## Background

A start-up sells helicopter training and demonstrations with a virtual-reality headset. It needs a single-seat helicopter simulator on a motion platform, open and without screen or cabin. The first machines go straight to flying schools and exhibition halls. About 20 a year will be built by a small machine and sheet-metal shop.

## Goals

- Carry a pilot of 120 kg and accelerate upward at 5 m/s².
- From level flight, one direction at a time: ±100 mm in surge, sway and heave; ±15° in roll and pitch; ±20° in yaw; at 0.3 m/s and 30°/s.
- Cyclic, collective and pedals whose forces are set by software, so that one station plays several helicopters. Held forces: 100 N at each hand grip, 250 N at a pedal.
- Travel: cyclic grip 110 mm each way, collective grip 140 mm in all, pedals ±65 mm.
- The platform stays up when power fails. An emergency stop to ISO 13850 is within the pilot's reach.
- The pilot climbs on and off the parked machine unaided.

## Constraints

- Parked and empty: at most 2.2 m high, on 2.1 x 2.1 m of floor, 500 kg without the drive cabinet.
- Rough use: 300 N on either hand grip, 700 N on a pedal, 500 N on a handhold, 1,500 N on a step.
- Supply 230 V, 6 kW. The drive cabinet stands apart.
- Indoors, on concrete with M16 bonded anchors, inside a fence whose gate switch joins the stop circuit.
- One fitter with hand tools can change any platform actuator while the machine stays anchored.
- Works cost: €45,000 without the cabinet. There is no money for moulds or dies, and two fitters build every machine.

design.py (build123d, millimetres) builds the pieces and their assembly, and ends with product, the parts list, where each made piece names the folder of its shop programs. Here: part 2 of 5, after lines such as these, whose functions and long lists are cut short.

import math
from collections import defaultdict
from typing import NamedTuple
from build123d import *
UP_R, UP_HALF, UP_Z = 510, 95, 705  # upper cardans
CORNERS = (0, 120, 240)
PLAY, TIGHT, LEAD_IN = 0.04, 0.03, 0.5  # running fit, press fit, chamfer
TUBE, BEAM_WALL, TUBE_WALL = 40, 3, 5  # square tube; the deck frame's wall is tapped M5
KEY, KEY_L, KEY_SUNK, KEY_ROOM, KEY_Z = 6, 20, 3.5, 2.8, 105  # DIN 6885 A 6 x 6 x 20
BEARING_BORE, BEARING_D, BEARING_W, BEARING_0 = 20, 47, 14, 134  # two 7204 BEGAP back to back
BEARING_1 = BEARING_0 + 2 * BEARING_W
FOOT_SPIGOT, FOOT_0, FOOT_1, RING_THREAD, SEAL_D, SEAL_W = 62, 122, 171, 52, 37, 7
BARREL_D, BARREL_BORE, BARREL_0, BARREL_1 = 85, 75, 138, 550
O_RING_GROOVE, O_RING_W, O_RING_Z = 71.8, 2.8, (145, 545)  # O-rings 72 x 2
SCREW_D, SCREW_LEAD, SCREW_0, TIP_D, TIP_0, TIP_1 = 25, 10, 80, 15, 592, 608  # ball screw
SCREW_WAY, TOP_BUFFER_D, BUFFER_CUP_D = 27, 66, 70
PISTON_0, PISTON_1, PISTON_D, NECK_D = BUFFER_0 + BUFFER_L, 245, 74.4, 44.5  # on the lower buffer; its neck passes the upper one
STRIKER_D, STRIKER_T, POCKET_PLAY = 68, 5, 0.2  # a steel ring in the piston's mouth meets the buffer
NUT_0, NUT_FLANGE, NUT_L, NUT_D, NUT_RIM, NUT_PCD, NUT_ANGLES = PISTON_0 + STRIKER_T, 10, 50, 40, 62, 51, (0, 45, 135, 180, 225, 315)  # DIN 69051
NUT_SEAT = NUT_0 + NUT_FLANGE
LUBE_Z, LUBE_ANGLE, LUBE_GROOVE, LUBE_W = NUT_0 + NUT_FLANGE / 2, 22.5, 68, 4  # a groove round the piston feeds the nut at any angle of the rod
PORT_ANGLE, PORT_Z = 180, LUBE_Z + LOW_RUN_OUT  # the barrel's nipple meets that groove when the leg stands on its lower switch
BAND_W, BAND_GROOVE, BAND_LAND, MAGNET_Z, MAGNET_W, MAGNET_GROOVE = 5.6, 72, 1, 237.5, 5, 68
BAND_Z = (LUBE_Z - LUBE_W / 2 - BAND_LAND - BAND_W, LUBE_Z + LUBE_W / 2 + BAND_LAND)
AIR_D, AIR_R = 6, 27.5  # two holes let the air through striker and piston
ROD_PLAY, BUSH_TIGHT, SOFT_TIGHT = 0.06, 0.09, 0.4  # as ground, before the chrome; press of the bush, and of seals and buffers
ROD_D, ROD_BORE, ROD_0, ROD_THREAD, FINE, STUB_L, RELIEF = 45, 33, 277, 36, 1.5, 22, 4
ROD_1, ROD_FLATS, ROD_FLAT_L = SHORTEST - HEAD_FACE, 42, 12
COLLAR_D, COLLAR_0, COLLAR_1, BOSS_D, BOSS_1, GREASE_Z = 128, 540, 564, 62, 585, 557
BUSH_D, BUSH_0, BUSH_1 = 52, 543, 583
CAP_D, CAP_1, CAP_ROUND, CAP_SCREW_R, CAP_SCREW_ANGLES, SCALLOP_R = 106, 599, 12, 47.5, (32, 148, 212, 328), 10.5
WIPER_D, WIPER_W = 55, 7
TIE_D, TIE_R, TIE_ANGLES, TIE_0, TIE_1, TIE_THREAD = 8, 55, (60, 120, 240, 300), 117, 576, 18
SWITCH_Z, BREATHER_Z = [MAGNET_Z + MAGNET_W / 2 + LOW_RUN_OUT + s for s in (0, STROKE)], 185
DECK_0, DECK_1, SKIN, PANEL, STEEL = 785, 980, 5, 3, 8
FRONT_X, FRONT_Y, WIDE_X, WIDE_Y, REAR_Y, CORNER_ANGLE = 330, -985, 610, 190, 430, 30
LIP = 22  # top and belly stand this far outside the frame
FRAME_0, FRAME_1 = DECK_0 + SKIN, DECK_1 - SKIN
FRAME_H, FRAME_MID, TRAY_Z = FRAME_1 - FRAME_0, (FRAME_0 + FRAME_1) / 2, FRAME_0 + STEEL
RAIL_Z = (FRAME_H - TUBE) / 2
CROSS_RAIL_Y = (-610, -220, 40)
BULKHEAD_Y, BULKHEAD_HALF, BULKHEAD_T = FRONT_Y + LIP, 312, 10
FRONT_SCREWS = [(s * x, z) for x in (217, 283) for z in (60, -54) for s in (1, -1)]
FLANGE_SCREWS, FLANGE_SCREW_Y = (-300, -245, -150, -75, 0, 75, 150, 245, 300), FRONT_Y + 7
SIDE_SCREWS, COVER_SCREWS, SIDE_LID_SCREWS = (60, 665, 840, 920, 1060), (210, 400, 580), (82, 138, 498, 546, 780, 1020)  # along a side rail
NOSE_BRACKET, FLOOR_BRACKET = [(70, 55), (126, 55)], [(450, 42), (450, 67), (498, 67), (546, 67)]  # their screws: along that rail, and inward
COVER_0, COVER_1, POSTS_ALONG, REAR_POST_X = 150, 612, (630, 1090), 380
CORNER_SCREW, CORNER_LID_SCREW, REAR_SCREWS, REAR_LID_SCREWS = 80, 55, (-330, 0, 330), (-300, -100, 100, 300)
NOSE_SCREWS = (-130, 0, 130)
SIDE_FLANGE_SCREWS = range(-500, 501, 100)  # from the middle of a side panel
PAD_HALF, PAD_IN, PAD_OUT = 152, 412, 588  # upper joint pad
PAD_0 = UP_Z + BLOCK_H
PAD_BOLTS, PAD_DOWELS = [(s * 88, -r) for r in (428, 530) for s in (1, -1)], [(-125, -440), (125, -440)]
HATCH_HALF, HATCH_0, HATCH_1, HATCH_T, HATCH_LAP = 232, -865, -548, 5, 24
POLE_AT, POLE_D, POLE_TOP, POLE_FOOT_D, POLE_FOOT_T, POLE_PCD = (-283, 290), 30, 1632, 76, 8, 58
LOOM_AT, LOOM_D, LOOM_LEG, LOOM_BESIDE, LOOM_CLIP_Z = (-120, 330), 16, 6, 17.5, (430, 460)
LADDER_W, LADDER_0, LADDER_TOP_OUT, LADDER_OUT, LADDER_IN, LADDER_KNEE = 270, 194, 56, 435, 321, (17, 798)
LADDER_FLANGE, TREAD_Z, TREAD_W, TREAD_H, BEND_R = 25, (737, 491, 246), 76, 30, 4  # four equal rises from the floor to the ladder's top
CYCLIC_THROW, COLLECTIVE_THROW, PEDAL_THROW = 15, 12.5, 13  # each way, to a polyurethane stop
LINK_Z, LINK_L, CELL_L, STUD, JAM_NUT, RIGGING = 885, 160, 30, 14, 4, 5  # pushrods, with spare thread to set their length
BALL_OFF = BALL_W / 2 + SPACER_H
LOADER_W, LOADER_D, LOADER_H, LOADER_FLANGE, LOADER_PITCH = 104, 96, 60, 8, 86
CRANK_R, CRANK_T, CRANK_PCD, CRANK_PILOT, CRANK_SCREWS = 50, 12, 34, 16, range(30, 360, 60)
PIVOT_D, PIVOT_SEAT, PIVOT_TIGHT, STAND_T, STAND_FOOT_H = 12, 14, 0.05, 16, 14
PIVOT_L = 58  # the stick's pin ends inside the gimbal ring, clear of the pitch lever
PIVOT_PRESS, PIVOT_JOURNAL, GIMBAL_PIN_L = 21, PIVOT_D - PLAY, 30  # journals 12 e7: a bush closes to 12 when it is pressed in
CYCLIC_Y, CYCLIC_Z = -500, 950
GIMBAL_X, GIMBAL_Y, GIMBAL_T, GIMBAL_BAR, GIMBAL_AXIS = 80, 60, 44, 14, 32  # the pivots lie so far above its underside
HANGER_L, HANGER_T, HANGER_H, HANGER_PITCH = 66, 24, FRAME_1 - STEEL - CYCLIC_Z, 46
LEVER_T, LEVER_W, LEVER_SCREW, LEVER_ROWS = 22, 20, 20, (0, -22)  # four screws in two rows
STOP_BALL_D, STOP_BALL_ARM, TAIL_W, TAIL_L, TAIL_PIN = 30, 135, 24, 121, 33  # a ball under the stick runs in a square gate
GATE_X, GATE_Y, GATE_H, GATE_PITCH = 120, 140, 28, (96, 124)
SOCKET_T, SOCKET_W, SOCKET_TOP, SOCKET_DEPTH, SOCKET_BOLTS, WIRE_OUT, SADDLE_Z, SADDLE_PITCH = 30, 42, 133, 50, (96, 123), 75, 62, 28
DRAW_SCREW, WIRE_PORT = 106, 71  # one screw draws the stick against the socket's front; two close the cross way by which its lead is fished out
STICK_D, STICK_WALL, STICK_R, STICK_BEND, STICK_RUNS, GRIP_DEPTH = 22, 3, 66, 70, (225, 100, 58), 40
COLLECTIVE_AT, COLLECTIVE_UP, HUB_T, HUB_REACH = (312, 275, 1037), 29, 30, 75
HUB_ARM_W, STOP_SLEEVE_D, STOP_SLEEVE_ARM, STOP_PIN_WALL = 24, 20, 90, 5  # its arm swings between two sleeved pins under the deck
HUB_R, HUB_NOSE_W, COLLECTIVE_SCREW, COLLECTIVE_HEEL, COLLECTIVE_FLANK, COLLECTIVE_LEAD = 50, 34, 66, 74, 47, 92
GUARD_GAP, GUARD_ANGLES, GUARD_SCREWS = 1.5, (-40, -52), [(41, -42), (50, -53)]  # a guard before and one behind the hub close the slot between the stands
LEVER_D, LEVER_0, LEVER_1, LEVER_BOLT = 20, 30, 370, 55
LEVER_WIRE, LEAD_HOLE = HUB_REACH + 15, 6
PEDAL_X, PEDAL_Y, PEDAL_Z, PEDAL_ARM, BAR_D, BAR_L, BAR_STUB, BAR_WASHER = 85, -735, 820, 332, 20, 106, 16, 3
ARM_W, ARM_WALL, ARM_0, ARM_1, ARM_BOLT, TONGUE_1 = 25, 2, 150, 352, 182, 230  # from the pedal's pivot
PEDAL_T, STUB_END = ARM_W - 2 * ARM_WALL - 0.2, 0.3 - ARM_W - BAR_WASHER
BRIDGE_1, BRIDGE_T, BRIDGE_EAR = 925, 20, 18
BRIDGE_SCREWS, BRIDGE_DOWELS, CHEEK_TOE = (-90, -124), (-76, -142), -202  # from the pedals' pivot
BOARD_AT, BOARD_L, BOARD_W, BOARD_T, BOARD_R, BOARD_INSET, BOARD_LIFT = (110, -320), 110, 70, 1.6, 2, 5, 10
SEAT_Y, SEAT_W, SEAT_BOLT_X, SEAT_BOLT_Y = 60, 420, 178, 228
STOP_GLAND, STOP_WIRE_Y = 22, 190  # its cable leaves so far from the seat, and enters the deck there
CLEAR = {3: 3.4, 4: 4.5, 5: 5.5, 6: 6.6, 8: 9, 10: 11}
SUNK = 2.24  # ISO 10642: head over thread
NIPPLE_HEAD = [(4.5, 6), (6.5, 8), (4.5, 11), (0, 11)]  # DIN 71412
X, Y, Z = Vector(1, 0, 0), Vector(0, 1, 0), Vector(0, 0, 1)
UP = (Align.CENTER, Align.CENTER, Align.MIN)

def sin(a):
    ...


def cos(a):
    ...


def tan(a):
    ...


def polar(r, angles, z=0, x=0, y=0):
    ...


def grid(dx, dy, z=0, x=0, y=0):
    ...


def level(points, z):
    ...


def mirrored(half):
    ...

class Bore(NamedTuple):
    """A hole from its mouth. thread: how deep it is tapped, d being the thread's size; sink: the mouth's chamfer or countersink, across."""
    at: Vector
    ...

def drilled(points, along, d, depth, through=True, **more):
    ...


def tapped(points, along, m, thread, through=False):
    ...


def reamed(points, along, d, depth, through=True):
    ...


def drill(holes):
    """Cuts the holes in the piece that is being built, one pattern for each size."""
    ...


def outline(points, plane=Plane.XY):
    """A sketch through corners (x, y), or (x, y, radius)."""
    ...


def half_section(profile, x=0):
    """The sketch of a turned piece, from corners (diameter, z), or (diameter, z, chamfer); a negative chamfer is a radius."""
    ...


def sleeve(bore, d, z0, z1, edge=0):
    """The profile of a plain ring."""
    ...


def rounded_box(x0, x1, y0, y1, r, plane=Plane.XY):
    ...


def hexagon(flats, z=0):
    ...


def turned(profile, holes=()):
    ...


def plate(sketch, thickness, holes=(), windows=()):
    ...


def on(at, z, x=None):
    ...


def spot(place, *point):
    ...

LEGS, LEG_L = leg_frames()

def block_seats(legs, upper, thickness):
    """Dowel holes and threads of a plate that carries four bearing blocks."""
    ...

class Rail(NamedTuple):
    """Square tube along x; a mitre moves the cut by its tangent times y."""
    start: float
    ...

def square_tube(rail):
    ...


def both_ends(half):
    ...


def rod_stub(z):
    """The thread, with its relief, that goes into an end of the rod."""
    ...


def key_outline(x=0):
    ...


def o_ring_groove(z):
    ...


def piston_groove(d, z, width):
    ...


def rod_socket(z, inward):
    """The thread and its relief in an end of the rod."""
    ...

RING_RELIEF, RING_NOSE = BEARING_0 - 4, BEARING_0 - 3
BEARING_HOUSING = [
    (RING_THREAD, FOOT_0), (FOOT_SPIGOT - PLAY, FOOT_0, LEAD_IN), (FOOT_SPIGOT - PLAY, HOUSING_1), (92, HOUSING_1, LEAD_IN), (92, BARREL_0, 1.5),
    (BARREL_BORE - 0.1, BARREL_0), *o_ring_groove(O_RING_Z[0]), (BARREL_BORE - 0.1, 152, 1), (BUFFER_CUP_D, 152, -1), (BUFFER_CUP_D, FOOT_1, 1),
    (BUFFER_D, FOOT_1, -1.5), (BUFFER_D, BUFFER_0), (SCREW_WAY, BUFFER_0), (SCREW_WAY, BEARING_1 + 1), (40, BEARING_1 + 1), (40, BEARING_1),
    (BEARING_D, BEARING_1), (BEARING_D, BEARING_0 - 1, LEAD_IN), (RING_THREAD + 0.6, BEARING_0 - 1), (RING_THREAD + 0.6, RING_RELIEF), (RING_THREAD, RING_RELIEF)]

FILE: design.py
CLAMP_RING = [(SEAL_D, FOOT_0, LEAD_IN), (RING_THREAD, FOOT_0, 1), (RING_THREAD, RING_NOSE, 1), (BEARING_D - 0.5, RING_NOSE), (BEARING_D - 0.5, BEARING_0, 0.3),
              (40, BEARING_0), (40, BEARING_0 - 2), (32, BEARING_0 - 2), (32, FOOT_0 + SEAL_W), (SEAL_D, FOOT_0 + SEAL_W)]
CLAMP_RING_HOLES = drilled(polar(22, (0, 180), FOOT_0), Z, 3, 5, False)  # for a pin spanner
BARREL = [(BARREL_BORE, BARREL_0, 1), (BARREL_D, BARREL_0, LEAD_IN), (BARREL_D, BARREL_1, LEAD_IN), (BARREL_BORE, BARREL_1, 1)]
BREATHERS = [Bore(Vector(0, s * BARREL_D / 2, BREATHER_Z), Y * -s, 5, 6, True, 6) for s in (1, -1)]
GREASE_PORT = tapped(polar(BARREL_D / 2, [PORT_ANGLE], PORT_Z), X, 6, 6, True)
BARREL_HOLES = BREATHERS + GREASE_PORT
NUT_FLOOR = NUT_0 + NUT_L + 1
PISTON = [(STRIKER_D + POCKET_PLAY, PISTON_0), (PISTON_D, PISTON_0, LEAD_IN), *piston_groove(BAND_GROOVE, BAND_Z[0], BAND_W), *piston_groove(LUBE_GROOVE, LUBE_Z - LUBE_W / 2, LUBE_W),
          *piston_groove(BAND_GROOVE, BAND_Z[1], BAND_W), *piston_groove(MAGNET_GROOVE, MAGNET_Z, MAGNET_W), (PISTON_D, PISTON_1, LEAD_IN), (NECK_D, PISTON_1, -1),
          (NECK_D, ROD_0, LEAD_IN), *rod_stub(ROD_0), (SCREW_WAY, ROD_0 + STUB_L), (SCREW_WAY, NUT_FLOOR), (NUT_D, NUT_FLOOR, -0.8), (NUT_D, NUT_SEAT, LEAD_IN),
          (NUT_RIM + POCKET_PLAY, NUT_SEAT), (NUT_RIM + POCKET_PLAY, NUT_0 + POCKET_PLAY), (STRIKER_D + POCKET_PLAY, NUT_0 + POCKET_PLAY)]
PISTON_HOLES = (tapped(polar(NUT_PCD / 2, NUT_ANGLES, NUT_SEAT), Z, 6, PISTON_1 + 1 - NUT_SEAT, True) + drilled(polar(AIR_R, (90, 270), NUT_SEAT), Z, AIR_D, PISTON_1 - NUT_SEAT)
                + [hole for a in (LUBE_ANGLE, LUBE_ANGLE + 180)  # the nut's port meets one of them, whichever way round it is bolted
                   for hole in drilled(polar(LUBE_GROOVE / 2, [a], LUBE_Z), -Vector(cos(a), sin(a)), 3, 4)])
STRIKER = sleeve(SCREW_WAY, STRIKER_D, PISTON_0, NUT_0, LEAD_IN)
STRIKER_HOLES = (drilled(polar(NUT_PCD / 2, NUT_ANGLES, PISTON_0), Z, CLEAR[6], STRIKER_T, sink=6 * SUNK)
                 + drilled(polar(AIR_R, (90, 270), PISTON_0), Z, AIR_D, STRIKER_T))
ROD = rod_socket(ROD_0, 1)[::-1] + rod_socket(ROD_1, -1)
COLLAR = [(TOP_BUFFER_D, COLLAR_0, LEAD_IN), (BARREL_BORE - 0.1, COLLAR_0, 1), *o_ring_groove(O_RING_Z[1]), (BARREL_BORE - 0.1, BARREL_1), (COLLAR_D, BARREL_1, 1),
          (COLLAR_D, COLLAR_1, 1), (BOSS_D - PLAY, COLLAR_1), (BOSS_D - PLAY, BOSS_1, 1), (ROD_D + 1, BOSS_1), (ROD_D + 1, BUSH_1), (BUSH_D, BUSH_1),
          (BUSH_D, BUSH_0, LEAD_IN), (TOP_BUFFER_D, BUSH_0)]
COLLAR_HOLES = (drilled(polar(TIE_R, TIE_ANGLES, BARREL_1), Z, 8.5, COLLAR_1 - BARREL_1)
                + drilled(polar(CAP_SCREW_R, CAP_SCREW_ANGLES, BARREL_1), Z, CLEAR[4], COLLAR_1 - BARREL_1)
                + [Bore(Vector(COLLAR_D / 2, 0, GREASE_Z), -X, 6, (COLLAR_D - BUSH_D) / 2 + 1, True, 8)])
ROD_BUSH = [(ROD_D + BUSH_TIGHT, BUSH_0, 1), (BUSH_D + BUSH_TIGHT, BUSH_0, LEAD_IN), (BUSH_D + BUSH_TIGHT, GREASE_Z - 3), (BUSH_D - 2, GREASE_Z - 3), (BUSH_D - 2, GREASE_Z + 3),
            (BUSH_D + BUSH_TIGHT, GREASE_Z + 3), (BUSH_D + BUSH_TIGHT, BUSH_1, 1), (ROD_D + BUSH_TIGHT, BUSH_1, LEAD_IN)]  # pressed in, it closes to 45 H8
ROD_BUSH_HOLES = drilled([(BUSH_D / 2 - 1, 0, GREASE_Z)], -X, 3, 4)
SEAL_CAP = [(BOSS_D, COLLAR_1, 1), (CAP_D, COLLAR_1, LEAD_IN), (CAP_D, CAP_1, -CAP_ROUND), (WIPER_D, CAP_1, LEAD_IN), (WIPER_D, CAP_1 - WIPER_W),
            (ROD_D + 1, CAP_1 - WIPER_W), (ROD_D + 1, BOSS_1 + 1), (BOSS_D, BOSS_1 + 1)]
SEAL_CAP_HOLES = tapped(polar(CAP_SCREW_R, CAP_SCREW_ANGLES, COLLAR_1), Z, 4, 13)
TIP_BUSH = sleeve(TIP_D, ROD_BORE - 0.4, TIP_0, TIP_1, 1)
TIE_ROD = sleeve(0, TIE_D, TIE_0, TIE_1, 0.8)


def make_bearing_housing():
    return turned(BEARING_HOUSING)


def make_clamp_ring():
    return turned(CLAMP_RING, CLAMP_RING_HOLES)


def make_barrel():
    return turned(BARREL, BARREL_HOLES)


def make_piston():
    return turned(PISTON, PISTON_HOLES)


def make_striker_ring():
    return turned(STRIKER, STRIKER_HOLES)


def make_piston_rod():
    with BuildPart() as piece:
        revolve(half_section(ROD), Axis.Z)
        with Locations(*polar(ROD_FLATS / 2 + 5, (0, 180), ROD_1 - ROD_FLAT_L)):
            Box(10, ROD_D, ROD_FLAT_L, align=UP, mode=Mode.SUBTRACT)  # spanner flats
    return piece.part


def make_collar():
    return turned(COLLAR, COLLAR_HOLES)


def make_rod_bush():
    return turned(ROD_BUSH, ROD_BUSH_HOLES)


def make_seal_cap():
    with BuildPart() as piece:
        revolve(half_section(SEAL_CAP), Axis.Z)
        with Locations(*polar(TIE_R, TIE_ANGLES, COLLAR_1)):
            Cylinder(SCALLOP_R, CAP_1 - COLLAR_1, align=UP, mode=Mode.SUBTRACT)  # room for the tie rods' nuts
        drill(SEAL_CAP_HOLES)
    return piece.part


def make_tip_bush():
    return turned(TIP_BUSH)


def make_tie_rod():
    return turned(TIE_ROD)


def make_ball_screw():
    with BuildPart() as piece:
        revolve(half_section([(0, SCREW_0), (BEARING_BORE, SCREW_0, 1), (BEARING_BORE, BEARING_1), (SCREW_D, BEARING_1), (SCREW_D, TIP_0), (TIP_D, TIP_0), (TIP_D, TIP_1),
                              (14.3, TIP_1), (14.3, TIP_1 + 1.1), (TIP_D, TIP_1 + 1.1), (TIP_D, TIP_1 + 4, 1), (0, TIP_1 + 4)]), Axis.Z)
        extrude(key_outline(BEARING_BORE / 2 - KEY_SUNK), KEY, mode=Mode.SUBTRACT)
    return piece.part


LUBE_HOLE = Bore(Vector(polar(NUT_RIM / 2, [LUBE_ANGLE], LUBE_Z)[0]), -Vector(cos(LUBE_ANGLE), sin(LUBE_ANGLE)), 6, (NUT_RIM - SCREW_D) / 2 + 1, True, 8)


def make_ball_nut():
    with BuildPart() as piece:
        revolve(half_section([(SCREW_D + 0.1, NUT_0), (NUT_RIM, NUT_0), (NUT_RIM, NUT_SEAT, LEAD_IN), (NUT_D - PLAY, NUT_SEAT), (NUT_D - PLAY, NUT_0 + NUT_L, 1), (SCREW_D + 0.1, NUT_0 + NUT_L)]), Axis.Z)
        Box(BARREL_D, 48, ROD_0, align=UP, mode=Mode.INTERSECT)
        drill(drilled(polar(NUT_PCD / 2, NUT_ANGLES, NUT_0), Z, CLEAR[6], NUT_FLANGE) + [LUBE_HOLE])
    return piece.part


def make_shaft_nut():
    with BuildPart() as piece:
        revolve(half_section(sleeve(BEARING_BORE, 32, 0, 8, LEAD_IN)), Axis.Z)
        with PolarLocations(16, 4):
            Box(4, 4, 8, align=UP, mode=Mode.SUBTRACT)
    return piece.part


def make_lip_seal(shaft, seat, width):
    shaft, d = shaft - SOFT_TIGHT, seat + SOFT_TIGHT
    return turned([(shaft + 3, 0), (d, 0), (d, width), (d - 3, width), (d - 3, 2), (shaft + 4, 2), (shaft + 2, width), (shaft, width), (shaft, width - 2)])


def make_o_ring():
    with BuildPart() as piece:
        Torus(37, 1)
    return piece.part


def make_grease_nipple(length):
    with BuildPart() as piece:
        revolve(half_section([(0, -length), (6, -length), (6, 3), *NIPPLE_HEAD]), Axis.Z)
        extrude(hexagon(7), 3)
        Hole(0.75)
    return piece.part


def make_breather():
    """Lets in the air that the rod draws after it."""
    with BuildPart() as piece:
        extrude(hexagon(8), 3)
        revolve(half_section([(0, -4), (5, -4), (5, 3), (6.5, 3), (6.5, 4.5, 1), (0, 4.5)]), Axis.Z)
        Hole(1)
    return piece.part


def make_limit_switch():
    """Lies on the barrel under a tie rod; its clamp slides along that rod to set it"""
    with BuildPart() as piece:
        extrude(rounded_box(BARREL_D / 2 - 2, TIE_R - TIE_D / 2 - 1, -4, 4, 1), 12, both=True)
        Cylinder(BARREL_D / 2 + 0.1, 30, mode=Mode.SUBTRACT)
        with Locations((TIE_R, 0, 0)):
            Cylinder(TIE_D / 2 + 2.5, 10)
            Hole(TIE_D / 2)
    return piece.part


# ================================================================ deck frame
SIDE_ANGLE = math.degrees(math.atan2(WIDE_X - FRONT_X, WIDE_Y - FRONT_Y))
CORNER_R = WIDE_X * cos(CORNER_ANGLE) + WIDE_Y * sin(CORNER_ANGLE)
WIDE_MITRE, REAR_MITRE = (SIDE_ANGLE + CORNER_ANGLE) / 2, (90 - CORNER_ANGLE) / 2


def side_x(y, inset):
    return FRONT_X + (y - FRONT_Y) * tan(SIDE_ANGLE) - inset / cos(SIDE_ANGLE)


def deck_half(inset):
    """The front, widest and rear corner on the +x side, so far inside the deck's edge."""
    slant = inset / cos(WIDE_MITRE)
    return [(side_x(FRONT_Y + inset, inset), FRONT_Y + inset),
            (WIDE_X - slant * cos(CORNER_ANGLE - WIDE_MITRE), WIDE_Y - slant * sin(CORNER_ANGLE - WIDE_MITRE)),
            ((CORNER_R - inset - (REAR_Y - inset) * sin(CORNER_ANGLE)) / cos(CORNER_ANGLE), REAR_Y - inset)]


RAIL_INSET, RAIL_FRONT = LIP + TUBE / 2, BULKHEAD_Y + BULKHEAD_T
_, RAIL_WIDE, RAIL_REAR = deck_half(RAIL_INSET)
SIDE_L = (RAIL_WIDE[1] - RAIL_FRONT) / cos(SIDE_ANGLE)
# Each side's frame: x along its rails, y inward, at half the deck's height. The -x half is the +x half turned over.
SIDE = Pos(side_x(RAIL_FRONT, RAIL_INSET), RAIL_FRONT, FRAME_MID) * Rot(0, 0, 90 - SIDE_ANGLE)
CORNER = Rot(0, 0, 90 + CORNER_ANGLE) * Pos(0, RAIL_INSET - CORNER_R, FRAME_MID)
REAR = Pos(0, RAIL_REAR[1], FRAME_MID) * Rot(0, 0, 180)
HALVES = (Pos(0, 0, 0), Pos(0, 0, 2 * FRAME_MID) * Rot(0, 180, 0))
CORNER_0, CORNER_1 = (spot(CORNER.inverse(), *p, 0).X for p in (RAIL_WIDE, RAIL_REAR))


def rail_holes(panel_screws, lid_screws):
    """M5 in the outer wall, and above and below, so that one rail serves in both rings."""
    return (tapped([(x, -TUBE / 2, 0) for x in panel_screws], Y, 5, TUBE_WALL, True)
            + [hole for s in (1, -1) for hole in tapped([(x, 0, s * TUBE / 2) for x in lid_screws], Z * -s, 5, TUBE_WALL, True)])


VENT = drilled([(0, TUBE / 2, 0)], -Y, 5, TUBE_WALL)
SIDE_RAIL = Rail(0, SIDE_L, -SIDE_ANGLE, -WIDE_MITRE, rail_holes(SIDE_SCREWS + COVER_SCREWS, SIDE_LID_SCREWS))
CORNER_RAIL = Rail(CORNER_0, CORNER_1, WIDE_MITRE, -REAR_MITRE, rail_holes((-CORNER_SCREW, CORNER_SCREW), (-CORNER_LID_SCREW, CORNER_LID_SCREW)))
REAR_RAIL = Rail(-RAIL_REAR[0], RAIL_REAR[0], REAR_MITRE, -REAR_MITRE, rail_holes(REAR_SCREWS, REAR_LID_SCREWS))
CROSS_RAILS = [Rail(-side_x(y, LIP + TUBE), side_x(y, LIP + TUBE), -SIDE_ANGLE, SIDE_ANGLE, drilled([(0, 0, TUBE / 2)], -Z, 5, TUBE_WALL)) for y in CROSS_RAIL_Y]
POST = Rail(TUBE - FRAME_H / 2, FRAME_H / 2 - TUBE, 0, 0, VENT)


def make_side_rail():
    return square_tube(SIDE_RAIL)


def make_corner_rail():
    return square_tube(CORNER_RAIL)


def make_rear_rail():
    return square_tube(REAR_RAIL)


def make_front_cross_rail():
    return square_tube(CROSS_RAILS[0])


def make_middle_cross_rail():
    return square_tube(CROSS_RAILS[1])


def make_rear_cross_rail():
    return square_tube(CROSS_RAILS[2])


def make_post():
    return square_tube(POST)


def bracket(screws):
    """Welded inside the upper side rail; it carries the top where the pilot treads."""
    along, inward = zip(*screws)
    return plate(rounded_box(min(along) - 20, max(along) + 20, TUBE / 2, max(inward) + 15, 2), STEEL, tray_threads(screws, 5))


def make_nose_bracket():
    return bracket(NOSE_BRACKET)


def make_floor_bracket():
    return bracket(FLOOR_BRACKET)


BULKHEAD_HOLES = (tapped([(*p, BULKHEAD_T) for p in FRONT_SCREWS], -Z, 10, BULKHEAD_T, True)
                  + tapped([(x, FRAME_H / 2, BULKHEAD_T / 2) for x in NOSE_SCREWS], -Y, 4, 10))


def make_bulkhead():
    return plate(rounded_box(-BULKHEAD_HALF, BULKHEAD_HALF, -FRAME_H / 2, FRAME_H / 2, 2), BULKHEAD_T, BULKHEAD_HOLES, [rounded_box(-180, 180, -45, 50, 20)])


# The controls' places: where each pushrod meets its lever and which way it runs, and where its loader stands.
PITCH_BALL = Vector(-LEVER_W / 2 - BALL_OFF, CYCLIC_Y + (GIMBAL_Y + LEVER_T) / 2, LINK_Z)
ROLL_BALL = Vector(0, CYCLIC_Y - SOCKET_T / 2 - BALL_OFF, LINK_Z)
COLLECTIVE_BALL = Vector(COLLECTIVE_AT[0] - HUB_T / 2 - BALL_OFF, COLLECTIVE_AT[1], LINK_Z)
LOADERS = {"pitch": PITCH_BALL + Y * LINK_L - X * CRANK_R, "roll": ROLL_BALL + X * LINK_L + Y * CRANK_R,
           "collective": COLLECTIVE_BALL - Y * LINK_L - X * CRANK_R, "pedal": Vector(0, PEDAL_Y - LINK_L, LINK_Z)}
LOADER_TURN = {"pitch": 0, "roll": -90, "collective": 0, "pedal": -90}
PEDAL_STAND = (PEDAL_Z - TRAY_Z, (30, 52))  # height, and how far its screws lie behind the pivot
PEDAL_CHEEK = (PEDAL_STAND[0], (*PEDAL_STAND[1], CHEEK_TOE))
COLLECTIVE_STAND = (COLLECTIVE_AT[2] - FRAME_1, (-COLLECTIVE_SCREW, COLLECTIVE_SCREW))
STOP_PIN = Vector((HUB_ARM_W + STOP_SLEEVE_D) / 2, -STOP_SLEEVE_ARM).rotate(Axis.Z, COLLECTIVE_THROW)
STAND_TAIL = STOP_PIN + Vector(1, -1) * (PIVOT_D / 2 + STOP_PIN_WALL)
GUARD_W = HUB_T + 2
COLLECTIVE_W, COLLECTIVE_WIRE = GUARD_W + 2 * STAND_T, (COLLECTIVE_AT[0], COLLECTIVE_AT[1] - COLLECTIVE_LEAD)


def stand_places(pivot, width, thick=STAND_T):
    """Two stands, each a bush's flange away from the piece between them."""
    return [on(Vector(pivot) + X * (s * (width / 2 + 1 + thick / 2) - thick / 2), X, Y) for s in (1, -1)]


def stand_feet(places, stand):
    return [spot(p, x, -stand[0], STAND_T / 2) for p in places for x in stand[1]]


HANGERS = stand_places((0, CYCLIC_Y, CYCLIC_Z), GIMBAL_X, HANGER_T)
HANGER_SCREWS = grid(GIMBAL_X + 2 + HANGER_T, HANGER_PITCH, y=CYCLIC_Y)
PEDAL_STANDS = [stand_places((s * PEDAL_X, PEDAL_Y, PEDAL_Z), PEDAL_T) for s in (1, -1)]
PEDAL_FEET = stand_feet((PEDAL_STANDS[0][0], PEDAL_STANDS[1][1]), PEDAL_STAND) + stand_feet((PEDAL_STANDS[0][1], PEDAL_STANDS[1][0]), PEDAL_CHEEK)
GATE_SCREWS = grid(*GATE_PITCH, y=CYCLIC_Y)
COLLECTIVE_STANDS = stand_places(COLLECTIVE_AT, HUB_T)
BOARD_HOLES = grid(BOARD_L - 2 * BOARD_INSET, BOARD_W - 2 * BOARD_INSET)


def tray_threads(points, m):
    return tapped(level(points, STEEL), -Z, m, STEEL, True)


def loader_feet(name):
    return grid(LOADER_PITCH, LOADER_PITCH, TRAY_Z, LOADERS[name].X, LOADERS[name].Y)


def pad_seat(corner):
    turn = lambda points: [spot(Rot(0, 0, corner), *p, STEEL) for p in points]
    return drilled(turn(PAD_BOLTS), -Z, CLEAR[10], STEEL) + reamed(turn(PAD_DOWELS), -Z, 6 + TIGHT, STEEL)


PEDAL_TRAY_HOLES = tray_threads(loader_feet("pedal") + PEDAL_FEET, 6)
FRONT_TRAY_HOLES = (pad_seat(0) + tray_threads(loader_feet("pitch") + loader_feet("roll") + GATE_SCREWS, 6)
                    + tray_threads([Vector(p) + Vector(BOARD_AT) for p in BOARD_HOLES], 3))
REAR_TRAY_HOLES = pad_seat(120) + tray_threads(loader_feet("collective"), 6)
SEAT_BOLTS = grid(2 * SEAT_BOLT_X, 2 * SEAT_BOLT_Y, y=SEAT_Y)
POLE_SCREWS = polar(POLE_PCD / 2, (0, 90, 180, 270), 0, *POLE_AT)
SEAT_PLATE_HOLES = tray_threads(SEAT_BOLTS, 8) + tray_threads(POLE_SCREWS + stand_feet(COLLECTIVE_STANDS, COLLECTIVE_STAND), 6)
GIMBAL_PLATE_HOLES = drilled(HANGER_SCREWS, Z, CLEAR[8], STEEL)
DECK_BOLTS = [spot(Rot(0, 0, c), *p, TRAY_Z) for c in CORNERS for p in PAD_BOLTS]
STOP_WIRE = (-SEAT_W / 2 - STOP_GLAND, STOP_WIRE_Y)


def make_pedal_tray():
    return plate(rounded_box(-135, 135, RAIL_FRONT, CROSS_RAIL_Y[0] - TUBE / 2, 2), STEEL, PEDAL_TRAY_HOLES)


def make_front_tray():
    return plate(rounded_box(-230, 230, CROSS_RAIL_Y[0] + TUBE / 2, CROSS_RAIL_Y[1] - TUBE / 2, 2), STEEL, FRONT_TRAY_HOLES)


def make_rear_tray():
    (_, wide, rear), y = deck_half(LIP + TUBE), CROSS_RAIL_Y[2] + TUBE / 2
    return plate(outline([(150, y), (side_x(y, LIP + TUBE), y, -8), (*wide, -8), (*rear, -8), (150, rear[1])]), STEEL, REAR_TRAY_HOLES)


def around(x, y, dx, dy, r):
    return rounded_box(x - dx / 2, x + dx / 2, y - dy / 2, y + dy / 2, r)


def disc(d, x=0, y=0):
    with BuildSketch(mode=Mode.PRIVATE) as sketch:
        with Locations((x, y)):
            Circle(d / 2)
    return sketch.sketch


def driver_holes(sketch):
    """A way for a straight driver to each of the deck's bolts that lies under this outline."""
    return [disc(20, p.X, p.Y) for p in DECK_BOLTS if sketch.face().is_inside((p.X, p.Y, 0))]


def make_seat_plate():
    """Under the top: it takes the screws of the seat, the pole and the collective, and lets a driver through to those below it."""
    front, rear, (x, y, _) = CROSS_RAIL_Y[1] + TUBE / 2, REAR_Y - LIP - TUBE, LOADERS["collective"]
    sketch = outline(mirrored([(215, front), (215, -20, 30), (310, 40, 20), (380, 190, 20), (380, rear)]))
    access = [disc(48, x, y), disc(18, x + CRANK_R, y), *[disc(14, *p[:2]) for p in mirrored(loader_feet("collective"))], *driver_holes(sketch)]
    leads = [disc(18, *STOP_WIRE), disc(12, *COLLECTIVE_WIRE)]
    return plate(sketch, STEEL, SEAT_PLATE_HOLES, [around(0, 85, 280, 440, 30), around(*COLLECTIVE_AT[:2], COLLECTIVE_W + 4, 2 * (COLLECTIVE_SCREW - 8), 3), *access, *leads])


def make_gimbal_plate():
    """Welded behind the upper front cross rail; open to the rear, where the gimbal slides in."""
    inner, rear = GIMBAL_X / 2 + 2, CYCLIC_Y + HANGER_L / 2 + 2
    sketch = outline(mirrored([(107, CROSS_RAIL_Y[0] + TUBE / 2), (107, rear, 10), (inner, rear, 2), (inner, CYCLIC_Y - 48, 10)]))
    return plate(sketch, STEEL, GIMBAL_PLATE_HOLES, driver_holes(sketch) + [disc(14, x, y) for x, y, _ in GATE_SCREWS if y < CYCLIC_Y])


PAD_T_STEEL = FRAME_0 - PAD_0
JOINT_PAD = mirrored([(PAD_HALF - 30, -PAD_OUT, 12), (PAD_HALF, 30 - PAD_OUT, 12), (PAD_HALF, -PAD_IN, 12)])
PAD_SEATS = block_seats(LEGS[:2], True, PAD_T_STEEL)
JOINT_PAD_HOLES = PAD_SEATS + tapped(level(PAD_BOLTS, 0), Z, 10, PAD_T_STEEL, True) + reamed(level(PAD_DOWELS, 0), Z, 6 - TIGHT, PAD_T_STEEL)


def make_joint_pad():
    return plate(outline(JOINT_PAD), PAD_T_STEEL, JOINT_PAD_HOLES)


# ================================================================ deck skin
def lid_screws(frame, along):
    return [spot(half * frame, x, 0, 0) for half in HALVES for x in along]


RIM_SCREWS = lid_screws(SIDE, SIDE_LID_SCREWS) + [spot(REAR, x, 0, 0) for x in REAR_LID_SCREWS]
CORNER_LID = lid_screws(CORNER, (-CORNER_LID_SCREW, CORNER_LID_SCREW))  # the last two also hold the ladder
BRACKET_SCREWS = [spot(half * SIDE, *p, 0) for half in HALVES for p in NOSE_BRACKET + FLOOR_BRACKET]
NOSE = [(x, BULKHEAD_Y + BULKHEAD_T / 2) for x in NOSE_SCREWS]
FLANGE_ROW = [(x, FLANGE_SCREW_Y) for x in FLANGE_SCREWS]
SIDE_PANEL_0, SIDE_PANEL_1 = TUBE / 2 * tan(SIDE_ANGLE) - BULKHEAD_T, SIDE_L + TUBE / 2 * tan(WIDE_MITRE)
SIDE_PANEL_L, SIDE_PANEL_MID = SIDE_PANEL_1 - SIDE_PANEL_0, (SIDE_PANEL_0 + SIDE_PANEL_1) / 2
LEFT_PANEL = SIDE * Pos(SIDE_PANEL_MID, -TUBE / 2, -FRAME_H / 2)
RIGHT_PANEL = Pos(-LEFT_PANEL.position.X, LEFT_PANEL.position.Y, FRAME_0) * Rot(0, 0, SIDE_ANGLE - 90)

SIDE_FLANGE = [(x, FLANGE_SCREW_Y - BULKHEAD_Y, 0) for x in SIDE_FLANGE_SCREWS]
SIDE_FLANGE_ROWS = [spot(side, p) for side in (LEFT_PANEL, RIGHT_PANEL) for p in SIDE_FLANGE]
HATCH_SCREWS = [(s * (HATCH_HALF - HATCH_LAP / 2), y) for s in (1, -1) for y in (HATCH_0 + HATCH_LAP / 2, (HATCH_0 + HATCH_1) / 2, HATCH_1 - HATCH_LAP / 2)]
TOP_HOLES = (drilled(level(RIM_SCREWS + BRACKET_SCREWS + CORNER_LID[:2], SKIN), -Z, CLEAR[5], SKIN, sink=5 * SUNK) + drilled(level(NOSE, SKIN), -Z, CLEAR[4], SKIN, sink=4 * SUNK)
             + drilled(level(CORNER_LID[2:], SKIN), -Z, CLEAR[5], SKIN) + drilled(level(SEAT_BOLTS, SKIN), -Z, CLEAR[8], SKIN)
             + drilled(level(POLE_SCREWS, SKIN), -Z, CLEAR[6], SKIN) + tapped(level(HATCH_SCREWS, SKIN), -Z, 4, SKIN, True)
             + drilled(level(HANGER_SCREWS, SKIN), -Z, 16, SKIN) + tapped(level([STOP_WIRE], SKIN), -Z, 12, SKIN, True)
             + drilled(level([COLLECTIVE_WIRE], SKIN), -Z, LEAD_HOLE, SKIN))
BELLY_HOLES = (drilled(level(RIM_SCREWS, SKIN), -Z, CLEAR[5], SKIN) + tapped(level(FLANGE_ROW + SIDE_FLANGE_ROWS, SKIN), -Z, 4, SKIN, True)
               + tapped(level([LOOM_AT], SKIN), -Z, 25, SKIN, True))


def deck_outline():
    return outline(mirrored([(*p, 6) for p in deck_half(0)]))


def make_top_plate():
    return plate(deck_outline(), SKIN, TOP_HOLES, [
        rounded_box(HATCH_LAP - HATCH_HALF, HATCH_HALF - HATCH_LAP, HATCH_0 + HATCH_LAP, CROSS_RAIL_Y[0] - TUBE / 2, 10),
        around(0, CYCLIC_Y - 3, 70, 76, 10), around(*COLLECTIVE_AT[:2], COLLECTIVE_W + 6, 2 * COLLECTIVE_HEEL + 6, 4)])


def make_belly_plate():
    gap = [(x + math.copysign(3, x), y + math.copysign(3, y + UP_R), r + 3) for x, y, r in JOINT_PAD]
    return plate(deck_outline(), SKIN, BELLY_HOLES, [outline(gap, Plane(Rot(0, 0, c))) for c in CORNERS])


HATCH_HOLES = drilled(level(HATCH_SCREWS, HATCH_T), -Z, CLEAR[4], HATCH_T)


def make_pedal_hatch():
    return plate(rounded_box(-HATCH_HALF, HATCH_HALF, HATCH_0, HATCH_1, 5), HATCH_T, HATCH_HOLES, [around(s * PEDAL_X, PEDAL_Y, ARM_W + 5, 112, 4) for s in (1, -1)])


def panel(rail, screws, windows=()):
    """Covers a side of the frame, from corner to corner of its outer face."""
    x0, x1 = rail.start - TUBE / 2 * tan(rail.start_mitre), rail.end - TUBE / 2 * tan(rail.end_mitre)
    return plate(rounded_box(x0, x1, 0.5 - FRAME_H / 2, FRAME_H / 2 - 0.5, 1), PANEL, drilled(panel_screws(screws), Z, CLEAR[5], PANEL), windows)


def panel_screws(along, z=0):
    return [(x, s * RAIL_Z, z) for x in along for s in (1, -1)]


def make_access_cover():
    return plate(rounded_box(COVER_0, COVER_1, -RAIL_Z - 12, RAIL_Z + 12, 4), PANEL, drilled(panel_screws(COVER_SCREWS), Z, CLEAR[5], PANEL))


def make_corner_panel():
    return panel(CORNER_RAIL, (-CORNER_SCREW, CORNER_SCREW))


def make_rear_panel():
    return panel(REAR_RAIL, REAR_SCREWS, [around(x, 0, 8, 80, 3.5) for x in range(-120, 121, 20)])  # air slots


def folded(points, plane):
    """The section of a sheet that is bent square at each inner point; the metal lies left of the line."""
    corners, near, far = [Vector(p) for p in points], [], []
    runs = [(b - a).normalized() for a, b in zip(corners, corners[1:])]
    for corner, before, after in zip(corners, runs[:1] + runs, runs + runs[-1:]):
        turn = round(before.cross(after).Z)
        other = corner + Z.cross(before + after if turn else before) * PANEL
        near.append((corner.X, corner.Y, *([BEND_R + PANEL * (turn > 0)] if turn else [])))
        far.append((other.X, other.Y, *([BEND_R + PANEL * (turn < 0)] if turn else [])))
    return outline(near + far[::-1], plane)


FRONT_PANEL = [(-LIP, 0), (0, 0), (0, FRAME_H - 0.5)]
FRONT_PANEL_HOLES = (drilled([(x, -PANEL, z + FRAME_H / 2) for x, z in FRONT_SCREWS], Y, CLEAR[10], PANEL)
                     + drilled([(x, y - BULKHEAD_Y, 0) for x, y in FLANGE_ROW], Z, CLEAR[4], PANEL))


def bent_sheet(section, width, holes=()):
    with BuildPart() as piece:
        extrude(folded(section, Plane.YZ), width / 2, both=True)
        drill(holes)
    return piece.part


def make_front_panel():
    return bent_sheet(FRONT_PANEL, 2 * BULKHEAD_HALF, FRONT_PANEL_HOLES)


SIDE_PANEL_HOLES = (drilled([(x - SIDE_PANEL_MID, -PANEL, z + FRAME_H / 2) for x, z, _ in panel_screws(SIDE_SCREWS + COVER_SCREWS)], Y, CLEAR[5], PANEL)
                    + drilled(SIDE_FLANGE, Z, CLEAR[4], PANEL))
SIDE_WINDOW = ((COVER_0 + COVER_1) / 2 - SIDE_PANEL_MID, FRAME_H / 2, COVER_1 - COVER_0 - 40, 100, 10)


def make_side_panel():
    """Flanged like the front, and screwed to the belly's lip."""
    with BuildPart() as piece:
        add(bent_sheet(FRONT_PANEL, SIDE_PANEL_L, SIDE_PANEL_HOLES))
        with BuildSketch(Plane.XZ):
            add(around(*SIDE_WINDOW))
        extrude(amount=PANEL, mode=Mode.SUBTRACT)
    return piece.part


def make_right_side_panel():
    with BuildPart() as piece:
        mirror(make_side_panel(), Plane.YZ)
    return piece.part


# ================================================================ ladder: y out from the deck's edge, x along it
LADDER = Rot(0, 0, 90 - CORNER_ANGLE) * Pos(0, CORNER_R, 0)
LADDER_BACK_Y = PANEL - LIP
STRINGER = [(LADDER_IN, LADDER_0), (LADDER_OUT, LADDER_0, 4), (LADDER_TOP_OUT, DECK_1), (2, DECK_1), (2, FRAME_1 - 3, 2),
            (LADDER_BACK_Y + PANEL, FRAME_1 - 3), (LADDER_BACK_Y + PANEL, LADDER_KNEE[1]), LADDER_KNEE]
STRINGER_EDGE = Vector(0, *LADDER_KNEE) - Vector(0, LADDER_IN, LADDER_0)
FLANGE_SHORT = 12  # the flange ends so far from each end of that edge
TREAD = [(TREAD_W / 2, -TREAD_H), (TREAD_W / 2, 0), (-TREAD_W / 2, 0), (-TREAD_W / 2, -TREAD_H)]
LADDER_SCREW_Y = -RAIL_INSET


def make_front_stringer():
    """Its outer face is x = 0; a flange turns in along the edge that faces the legs."""
    along = STRINGER_EDGE.normalized()
    with BuildPart() as piece:
        extrude(outline(STRINGER, Plane.YZ), PANEL, dir=X)
        across = Plane(Vector(0, LADDER_IN, LADDER_0) + along * FLANGE_SHORT, X, along)
        reach = BEND_R + PANEL + 2
        extrude(folded([(0, 1), (0, -reach), (LADDER_FLANGE, -reach)], across), STRINGER_EDGE.length - 2 * FLANGE_SHORT, dir=along)
    return piece.part


def make_rear_stringer():
    with BuildPart() as piece:
        mirror(make_front_stringer(), Plane.YZ)
    return piece.part


def tread_y(z):
    """A tread's nose lies just inside the stringers' outer edge."""
    return LADDER_OUT + (LADDER_TOP_OUT - LADDER_OUT) * (z - LADDER_0) / (DECK_1 - LADDER_0) - TREAD_W / 2 - 14


def make_tread():
    return bent_sheet(TREAD, LADDER_W - 2 * PANEL)


def make_ladder_top():
    return plate(rounded_box(-LADDER_W / 2, LADDER_W / 2, LADDER_SCREW_Y - 14, LADDER_TOP_OUT, 3), PANEL,
                 drilled([(s * CORNER_LID_SCREW, LADDER_SCREW_Y, 0) for s in (1, -1)], Z, CLEAR[5], PANEL))


def make_ladder_back():
    return plate(around(0, 0, LADDER_W, FRAME_H - 6, 2), PANEL, drilled(panel_screws((-CORNER_SCREW, CORNER_SCREW)), Z, CLEAR[5], PANEL))


# ================================================================ pole
POLE_WALL, POLE_PLUG_D, POLE_L = 4, 22.5, POLE_TOP - DECK_1 - POLE_FOOT_T
POLE_FOOT_HOLES = drilled([(0, 0, 0), *polar(POLE_PCD / 2, (0, 90, 180, 270))], Z, CLEAR[6], POLE_FOOT_T)


def make_pole():
    return turned(sleeve(POLE_D - 2 * POLE_WALL, POLE_D, 0, POLE_L))


def make_pole_foot():
    return plate(disc(POLE_FOOT_D), POLE_FOOT_T, POLE_FOOT_HOLES)


def make_pole_plug():
    return turned([(0, -12), (POLE_PLUG_D, -12, 1), (POLE_PLUG_D, 0), (POLE_D, 0), (POLE_D, 3, 1), (0, 3)])


# ================================================================ flight controls
def pedal_stand_outline(*front):
    """The heel behind the pivot, then the corners in front of it."""
    height, heel = PEDAL_STAND[0], PEDAL_STAND[1][-1] + 8
    top = STAND_FOOT_H - height
    return outline([(heel, -height), (heel, top, 2), (15, top, 5.5), (15, 15, 12), *(front or [(-15, 15, 12), (-15, -height)])])


def pedal_cheek_outline():
    """The inner stand runs on to the bridge, so that the pushrod's force closes in it."""
    sole, top, rear, front = -PEDAL_CHEEK[0], BRIDGE_1 - PEDAL_Z, BRIDGE_DOWELS[0] + 8, BRIDGE_DOWELS[1] - 12
    return pedal_stand_outline((rear, top - BRIDGE_T - 15, 8), (rear, top, 3), (front, top, 8),
                               (CHEEK_TOE + 12, sole + STAND_FOOT_H, 5.5), (CHEEK_TOE - 8, sole + STAND_FOOT_H, 2), (CHEEK_TOE - 8, sole))


def collective_stand_outline():
    """Its tail goes down through the seat plate, and carries the stops inside the deck."""
    sole, heel, flank = -COLLECTIVE_STAND[0], COLLECTIVE_HEEL, COLLECTIVE_FLANK
    return outline(mirrored([(STAND_TAIL.X, STAND_TAIL.Y, 10), (STAND_TAIL.X, sole, 5.5), (heel, sole), (heel, sole + STAND_FOOT_H, 2),
                             (flank, sole + STAND_FOOT_H, 5.5), (flank, -30, 10), (13, 15, 12)]))


def stand_holes(height, screws):
    return reamed([(0, 0, STAND_T)], -Z, PIVOT_SEAT, STAND_T) + drilled([(x, -height, STAND_T / 2) for x in screws], Y, CLEAR[6], STAND_FOOT_H)


HANGER = mirrored([(HANGER_L / 2, -15, 8), (HANGER_L / 2, HANGER_H)])
HANGER_HOLES = (reamed([(0, 0, HANGER_T)], -Z, PIVOT_SEAT, HANGER_T)
                + tapped([(s * HANGER_PITCH / 2, HANGER_H, HANGER_T / 2) for s in (1, -1)], -Y, 8, 16))


def make_gimbal_hanger():
    return plate(outline(HANGER), HANGER_T, HANGER_HOLES)


BRIDGE_Z = BRIDGE_1 - BRIDGE_T / 2
PEDAL_CHEEK_HOLES = (stand_holes(*PEDAL_CHEEK) + drilled([(x, BRIDGE_Z - PEDAL_Z, STAND_T) for x in BRIDGE_SCREWS], -Z, CLEAR[8], STAND_T)
                     + reamed([(x, BRIDGE_Z - PEDAL_Z, STAND_T) for x in BRIDGE_DOWELS], -Z, 6 + TIGHT, STAND_T))
COLLECTIVE_STAND_HOLES = (stand_holes(*COLLECTIVE_STAND) + reamed(mirrored([(STOP_PIN.X, STOP_PIN.Y, STAND_T)]), -Z, PIVOT_D - TIGHT, STAND_T)
                          + drilled(level(mirrored(GUARD_SCREWS), STAND_T), -Z, CLEAR[4], STAND_T))


def make_pedal_stand():
    return plate(pedal_stand_outline(), STAND_T, stand_holes(*PEDAL_STAND))


def make_pedal_cheek():
    return plate(pedal_cheek_outline(), STAND_T, PEDAL_CHEEK_HOLES)


def make_collective_stand():
    return plate(collective_stand_outline(), STAND_T, COLLECTIVE_STAND_HOLES)


def make_pivot_bush():
    """As sold, before it is pressed in. Its flange lies on z = 0, its sleeve below."""
    return turned([(PIVOT_D + PLAY, -12), (PIVOT_SEAT + PIVOT_TIGHT, -12, 0.3), (PIVOT_SEAT + PIVOT_TIGHT, 0), (20, 0), (20, 0.95), (PIVOT_D + PLAY, 0.95)])


PIVOT_PIN = both_ends([(PIVOT_D, PIVOT_PRESS / 2), (PIVOT_JOURNAL, PIVOT_PRESS / 2 + LEAD_IN), (PIVOT_JOURNAL, PIVOT_L / 2, 1), (0, PIVOT_L / 2)])
GIMBAL_PIN = [(0, 0), (PIVOT_D, 0, 1), (PIVOT_D, GIMBAL_BAR - LEAD_IN), (PIVOT_JOURNAL, GIMBAL_BAR), (PIVOT_JOURNAL, GIMBAL_PIN_L, 1), (0, GIMBAL_PIN_L)]


def make_pivot_pin():
    """Its middle is pressed into a lever; both ends run in bushes."""
    return turned(PIVOT_PIN)


def make_gimbal_pin():
    return turned(GIMBAL_PIN)


GIMBAL_OUTLINE = (0, 0, GIMBAL_X, GIMBAL_Y, 6)
GIMBAL_WINDOW = (0, 0, GIMBAL_X - 2 * GIMBAL_BAR, GIMBAL_Y - 2 * GIMBAL_BAR, 5.5)
LEVER_SCREWS = [(s * LEVER_SCREW, z) for s in (1, -1) for z in LEVER_ROWS]
GIMBAL_HOLES = (reamed([(GIMBAL_X / 2, 0, GIMBAL_AXIS)], -X, PIVOT_D - TIGHT, GIMBAL_X) + reamed([(0, GIMBAL_Y / 2, GIMBAL_AXIS)], -Y, PIVOT_SEAT, GIMBAL_Y)
                + tapped([(x, GIMBAL_Y / 2, GIMBAL_AXIS + z) for x, z in LEVER_SCREWS], -Y, 8, GIMBAL_BAR + 2, True))
CYCLIC_ARM = CYCLIC_Z - LINK_Z
PITCH_LEVER = mirrored([(LEVER_W / 2, -CYCLIC_ARM - 12, 2), (LEVER_W / 2, -GIMBAL_AXIS, 10), (LEVER_SCREW + 10, -GIMBAL_AXIS, 3), (LEVER_SCREW + 10, 9, 3)])
PITCH_LEVER_HOLES = (drilled([(*p, LEVER_T) for p in LEVER_SCREWS], -Z, CLEAR[8], LEVER_T)
                     + tapped([(LEVER_W / 2, -CYCLIC_ARM, LEVER_T / 2)], -X, 8, LEVER_W, True))
STICK_SOCKET = mirrored([(TAIL_W / 2, -TAIL_L, 2), (TAIL_W / 2, -26, 10), (14, -14, 10), (14, 38, 10), (SOCKET_W / 2, 50, 10), (SOCKET_W / 2, SOCKET_TOP, 2)])
STICK_SOCKET_HOLES = (
    reamed([(0, 0, SOCKET_T)], -Z, PIVOT_D - TIGHT, SOCKET_T) + tapped([(0, -CYCLIC_ARM, SOCKET_T)], -Z, 8, 16)
    + reamed([(0, -TAIL_L, SOCKET_T / 2)], Y, PIVOT_D - TIGHT, TAIL_PIN + 2, False)
    + tapped([(s * SADDLE_PITCH / 2, SADDLE_Z, SOCKET_T) for s in (1, -1)], -Z, 5, 11)
    + drilled([(0, WIRE_OUT, SOCKET_T)], -Z, 10, SOCKET_T / 2, False)
    + drilled([(0, SOCKET_TOP, SOCKET_T / 2)], -Y, STICK_D + 0.1, SOCKET_DEPTH, False, point=True, sink=STICK_D + 1)
    + drilled([(0, SOCKET_TOP - SOCKET_DEPTH, SOCKET_T / 2)], -Y, 12, SOCKET_TOP - SOCKET_DEPTH - WIRE_OUT + 7, False, point=True)
    + drilled([(SOCKET_W / 2, y, SOCKET_T / 2) for y in SOCKET_BOLTS], -X, 6.2, SOCKET_W)
    + drilled([(0, DRAW_SCREW, SOCKET_T)], -Z, CLEAR[5], 6)
    + [hole for s in (1, -1) for hole in tapped([(s * SOCKET_W / 2, WIRE_PORT, SOCKET_T / 2)], X * -s, 6, SOCKET_W / 2 - 3, True)])


def make_gimbal_ring():
    return plate(around(*GIMBAL_OUTLINE), GIMBAL_T, GIMBAL_HOLES, [around(*GIMBAL_WINDOW)])


def make_pitch_lever():
    return plate(outline(PITCH_LEVER), LEVER_T, PITCH_LEVER_HOLES)


def make_stick_socket():
    return plate(outline(STICK_SOCKET), SOCKET_T, STICK_SOCKET_HOLES)


GATE_WAY = 2 * STOP_BALL_ARM * sin(CYCLIC_THROW) + STOP_BALL_D
GATE_OUTLINE, GATE_WINDOW = (0, 0, GATE_X, GATE_Y, 6), (0, 0, GATE_WAY, GATE_WAY, 12)
GATE_HOLES = drilled(grid(*GATE_PITCH, GATE_H), -Z, CLEAR[6], GATE_H)


def make_stop_gate():
    """Its four walls end the stick's travel in pitch and roll."""
    return plate(around(*GATE_OUTLINE), GATE_H, GATE_HOLES, [around(*GATE_WINDOW)])


def make_stop_ball():
    with BuildPart() as piece:
        Sphere(STOP_BALL_D / 2)
        Hole((PIVOT_D - SOFT_TIGHT) / 2)
    return piece.part


STICK_0 = SOCKET_TOP - SOCKET_DEPTH
STICK_END = Vector(0, 2 * STICK_R * (1 - cos(STICK_BEND)) + STICK_RUNS[1] * sin(STICK_BEND),
                   STICK_RUNS[0] + 2 * STICK_R * sin(STICK_BEND) + STICK_RUNS[1] * cos(STICK_BEND) + STICK_RUNS[2])
GRIP_SCREW, GRIP_SEAT = 14, 13  # from the tube's end; its head from the axis
STICK_HOLES = (drilled([(STICK_D / 2, 0, z - STICK_0) for z in SOCKET_BOLTS], -X, 6.2, STICK_D)
               + tapped([STICK_END + X * STICK_D / 2 - Z * GRIP_SCREW], -X, 4, STICK_D, True)
               + tapped([(0, -STICK_D / 2, DRAW_SCREW - STICK_0)], Y, 5, STICK_WALL + 1, True))


def make_cyclic_stick():
    with BuildPart() as piece:
        with BuildLine(Plane.YZ) as path:
            knee, run = STICK_RUNS[0] + STICK_R * tan(STICK_BEND / 2), STICK_END.Y / tan(STICK_BEND)
            FilletPolyline((0, 0), (0, knee), (STICK_END.Y, knee + run), (STICK_END.Y, STICK_END.Z), radius=STICK_R)
        with BuildSketch():
            Circle(STICK_D / 2)
            Circle(STICK_D / 2 - STICK_WALL, mode=Mode.SUBTRACT)
        sweep(path=path.line)
        drill(STICK_HOLES)
    return piece.part


def ovals(rows):
    """Sections (z, width, depth, y) of a grip."""
    with BuildSketch(mode=Mode.PRIVATE):
        return [Plane((0, y, z)) * Ellipse(w / 2, d / 2, mode=Mode.PRIVATE) for z, w, d, y in rows]


def make_cyclic_grip():
    """Origin at the tube's end: hand rest, finger ridges and switch head."""
    with BuildPart() as piece:
        loft(ovals([(-GRIP_DEPTH, 28, 32, 0), (-20, 30, 40, 0), (0, 30, 42, -1), (20, 30, 40, -4), (40, 28, 36, -9), (56, 34, 44, -13), (72, 48, 56, -17), (84, 44, 52, -19)]))
        extrude(rounded_box(-36, 14, -22, 30, 13, Plane.XY.offset(-GRIP_DEPTH + 6)), 6)
        with Locations(*[(0, y, z) for y, z in ((-12, -4), (-15, 12), (-17, 28))]):
            Sphere(11)
        with Locations(Plane((8, -8, 30), z_dir=X)):
            Cylinder(6, 13, align=UP)  # thumb button
        with Locations((0, -10, 82)):
            Cone(7, 4, 8, align=UP)  # trim hat
        with Locations(*[Plane(at, z_dir=-out) for at, out in CYCLIC_BUTTONS + CYCLIC_SWITCHES]):
            Cylinder(7, 12, align=UP)
        drill(drilled([(0, 0, -GRIP_DEPTH)], Z, STICK_D + 0.1, GRIP_DEPTH) + grip_screw_seat())
    return piece.part


def grip_screw_seat():
    return drilled([(-2 * GRIP_SEAT, 0, -GRIP_SCREW)], X, CLEAR[4], 4 * GRIP_SEAT) + drilled([(GRIP_SEAT, 0, -GRIP_SCREW)], X, 8, GRIP_SEAT)


CYCLIC_BUTTONS = [((5, -40, 51), -Y)]
COLLECTIVE_BUTTONS = [((-16, 22, 44), Y), ((0, -22, 52), -Y)]
CYCLIC_SWITCHES = [((-25, -17, 76), -X), ((8, -22, -12), -Y)]
COLLECTIVE_SWITCHES = [((30, 6, 50), X), ((-17, -22, 40), -Y)]


def make_collective_head():
    """Origin at the tube's end: twist grip and switch head."""
    with BuildPart() as piece:
        loft(ovals([(18, 32, 30, 0), (28, 48, 38, 0), (44, 58, 42, 0), (58, 55, 39, 0), (68, 43, 30, 0), (73, 28, 18, 0)]))
        with Locations(*[Plane(at, z_dir=-out) for at, out in COLLECTIVE_BUTTONS + COLLECTIVE_SWITCHES]):
            Cylinder(7, 14, align=UP)
        revolve(half_section(sleeve(0, 28, -GRIP_DEPTH, 22, 1)), Axis.Z)
        with Locations(Plane((5, 17, 48), z_dir=Y)):
            Cone(10, 4, 17, align=UP)  # searchlight hat
        drill(drilled([(0, 0, -GRIP_DEPTH)], Z, LEVER_D + 0.1, GRIP_DEPTH) + grip_screw_seat())
    return piece.part


def make_trigger():
    with BuildPart() as piece:
        with BuildSketch():
            SlotOverall(24, 12)
        extrude(amount=6)
        fillet(piece.edges().group_by(Axis.Z)[-1], 2)
    return piece.part


def make_grip_button():
    return turned([(0, 0), (12, 0), (12, 6, -2), (0, 6)])


COLLECTIVE_ARM = COLLECTIVE_AT[2] - LINK_Z
LEVER_WAY = Vector(-cos(COLLECTIVE_UP), sin(COLLECTIVE_UP), 0)  # in the hub's own plane
HUB_HOLES = (reamed([(0, 0, HUB_T)], -Z, PIVOT_D - TIGHT, HUB_T) + tapped([(0, -COLLECTIVE_ARM, 0)], Z, 8, 16)
             + drilled([LEVER_WAY * HUB_REACH + Z * HUB_T / 2], -LEVER_WAY, LEVER_D + 0.1, HUB_REACH - LEVER_0, False, point=True, sink=LEVER_D + 1)
             + drilled([LEVER_WAY * LEVER_BOLT + Z * HUB_T], -Z, 6.2, HUB_T))
LEVER_HOLES = (drilled([(LEVER_D / 2, 0, LEVER_BOLT)], -X, 6.2, LEVER_D) + tapped([(LEVER_D / 2, 0, LEVER_1 - GRIP_SCREW)], -X, 4, LEVER_D, True)
               + drilled([(-LEVER_D / 2, 0, LEVER_WIRE)], X, LEAD_HOLE, STICK_WALL + 2))  # the lead leaves on the neutral axis


def hub_outline():
    """A drum about the pivot, which keeps the same gap to both guards all through the stroke; the nose stays 25 above the front one."""
    with BuildSketch(mode=Mode.PRIVATE) as sketch:
        Circle(HUB_R)
        with Locations(Rot(0, 0, -COLLECTIVE_UP)):
            Rectangle(HUB_REACH, HUB_NOSE_W, align=(Align.MAX, Align.CENTER))
            with Locations((0, HUB_NOSE_W / 2)):
                Rectangle(2 * HUB_R, HUB_R, align=(Align.CENTER, Align.MIN), mode=Mode.SUBTRACT)
        add(rounded_box(-HUB_ARM_W / 2, HUB_ARM_W / 2, -COLLECTIVE_ARM - 12, 0, 9))
        fillet(sketch.vertices().filter_by_position(Axis.Y, -HUB_R, HUB_NOSE_W / 2), 6.5)
        fillet(sketch.vertices().sort_by(Axis.X)[:2], 2)
    return sketch.sketch


def make_collective_hub():
    return plate(hub_outline(), HUB_T, HUB_HOLES)


GUARD_LIP, GUARD_THROAT = (p[:2] for p in polar(HUB_R + GUARD_GAP, GUARD_ANGLES))
GUARD = [(*GUARD_LIP, 0.5), (COLLECTIVE_HEEL, STAND_FOOT_H - COLLECTIVE_STAND[0], 2), (COLLECTIVE_HEEL, -COLLECTIVE_STAND[0]), (GUARD_THROAT[0], -COLLECTIVE_STAND[0]), GUARD_THROAT]
GUARD_HOLES = tapped(level(GUARD_SCREWS, GUARD_W), -Z, 4, 11) + tapped(level(GUARD_SCREWS, 0), Z, 4, 11)


def make_collective_guard():
    return plate(outline(GUARD), GUARD_W, GUARD_HOLES)


def make_collective_lever():
    return turned(sleeve(LEVER_D - 2 * STICK_WALL, LEVER_D, LEVER_0, LEVER_1), LEVER_HOLES)
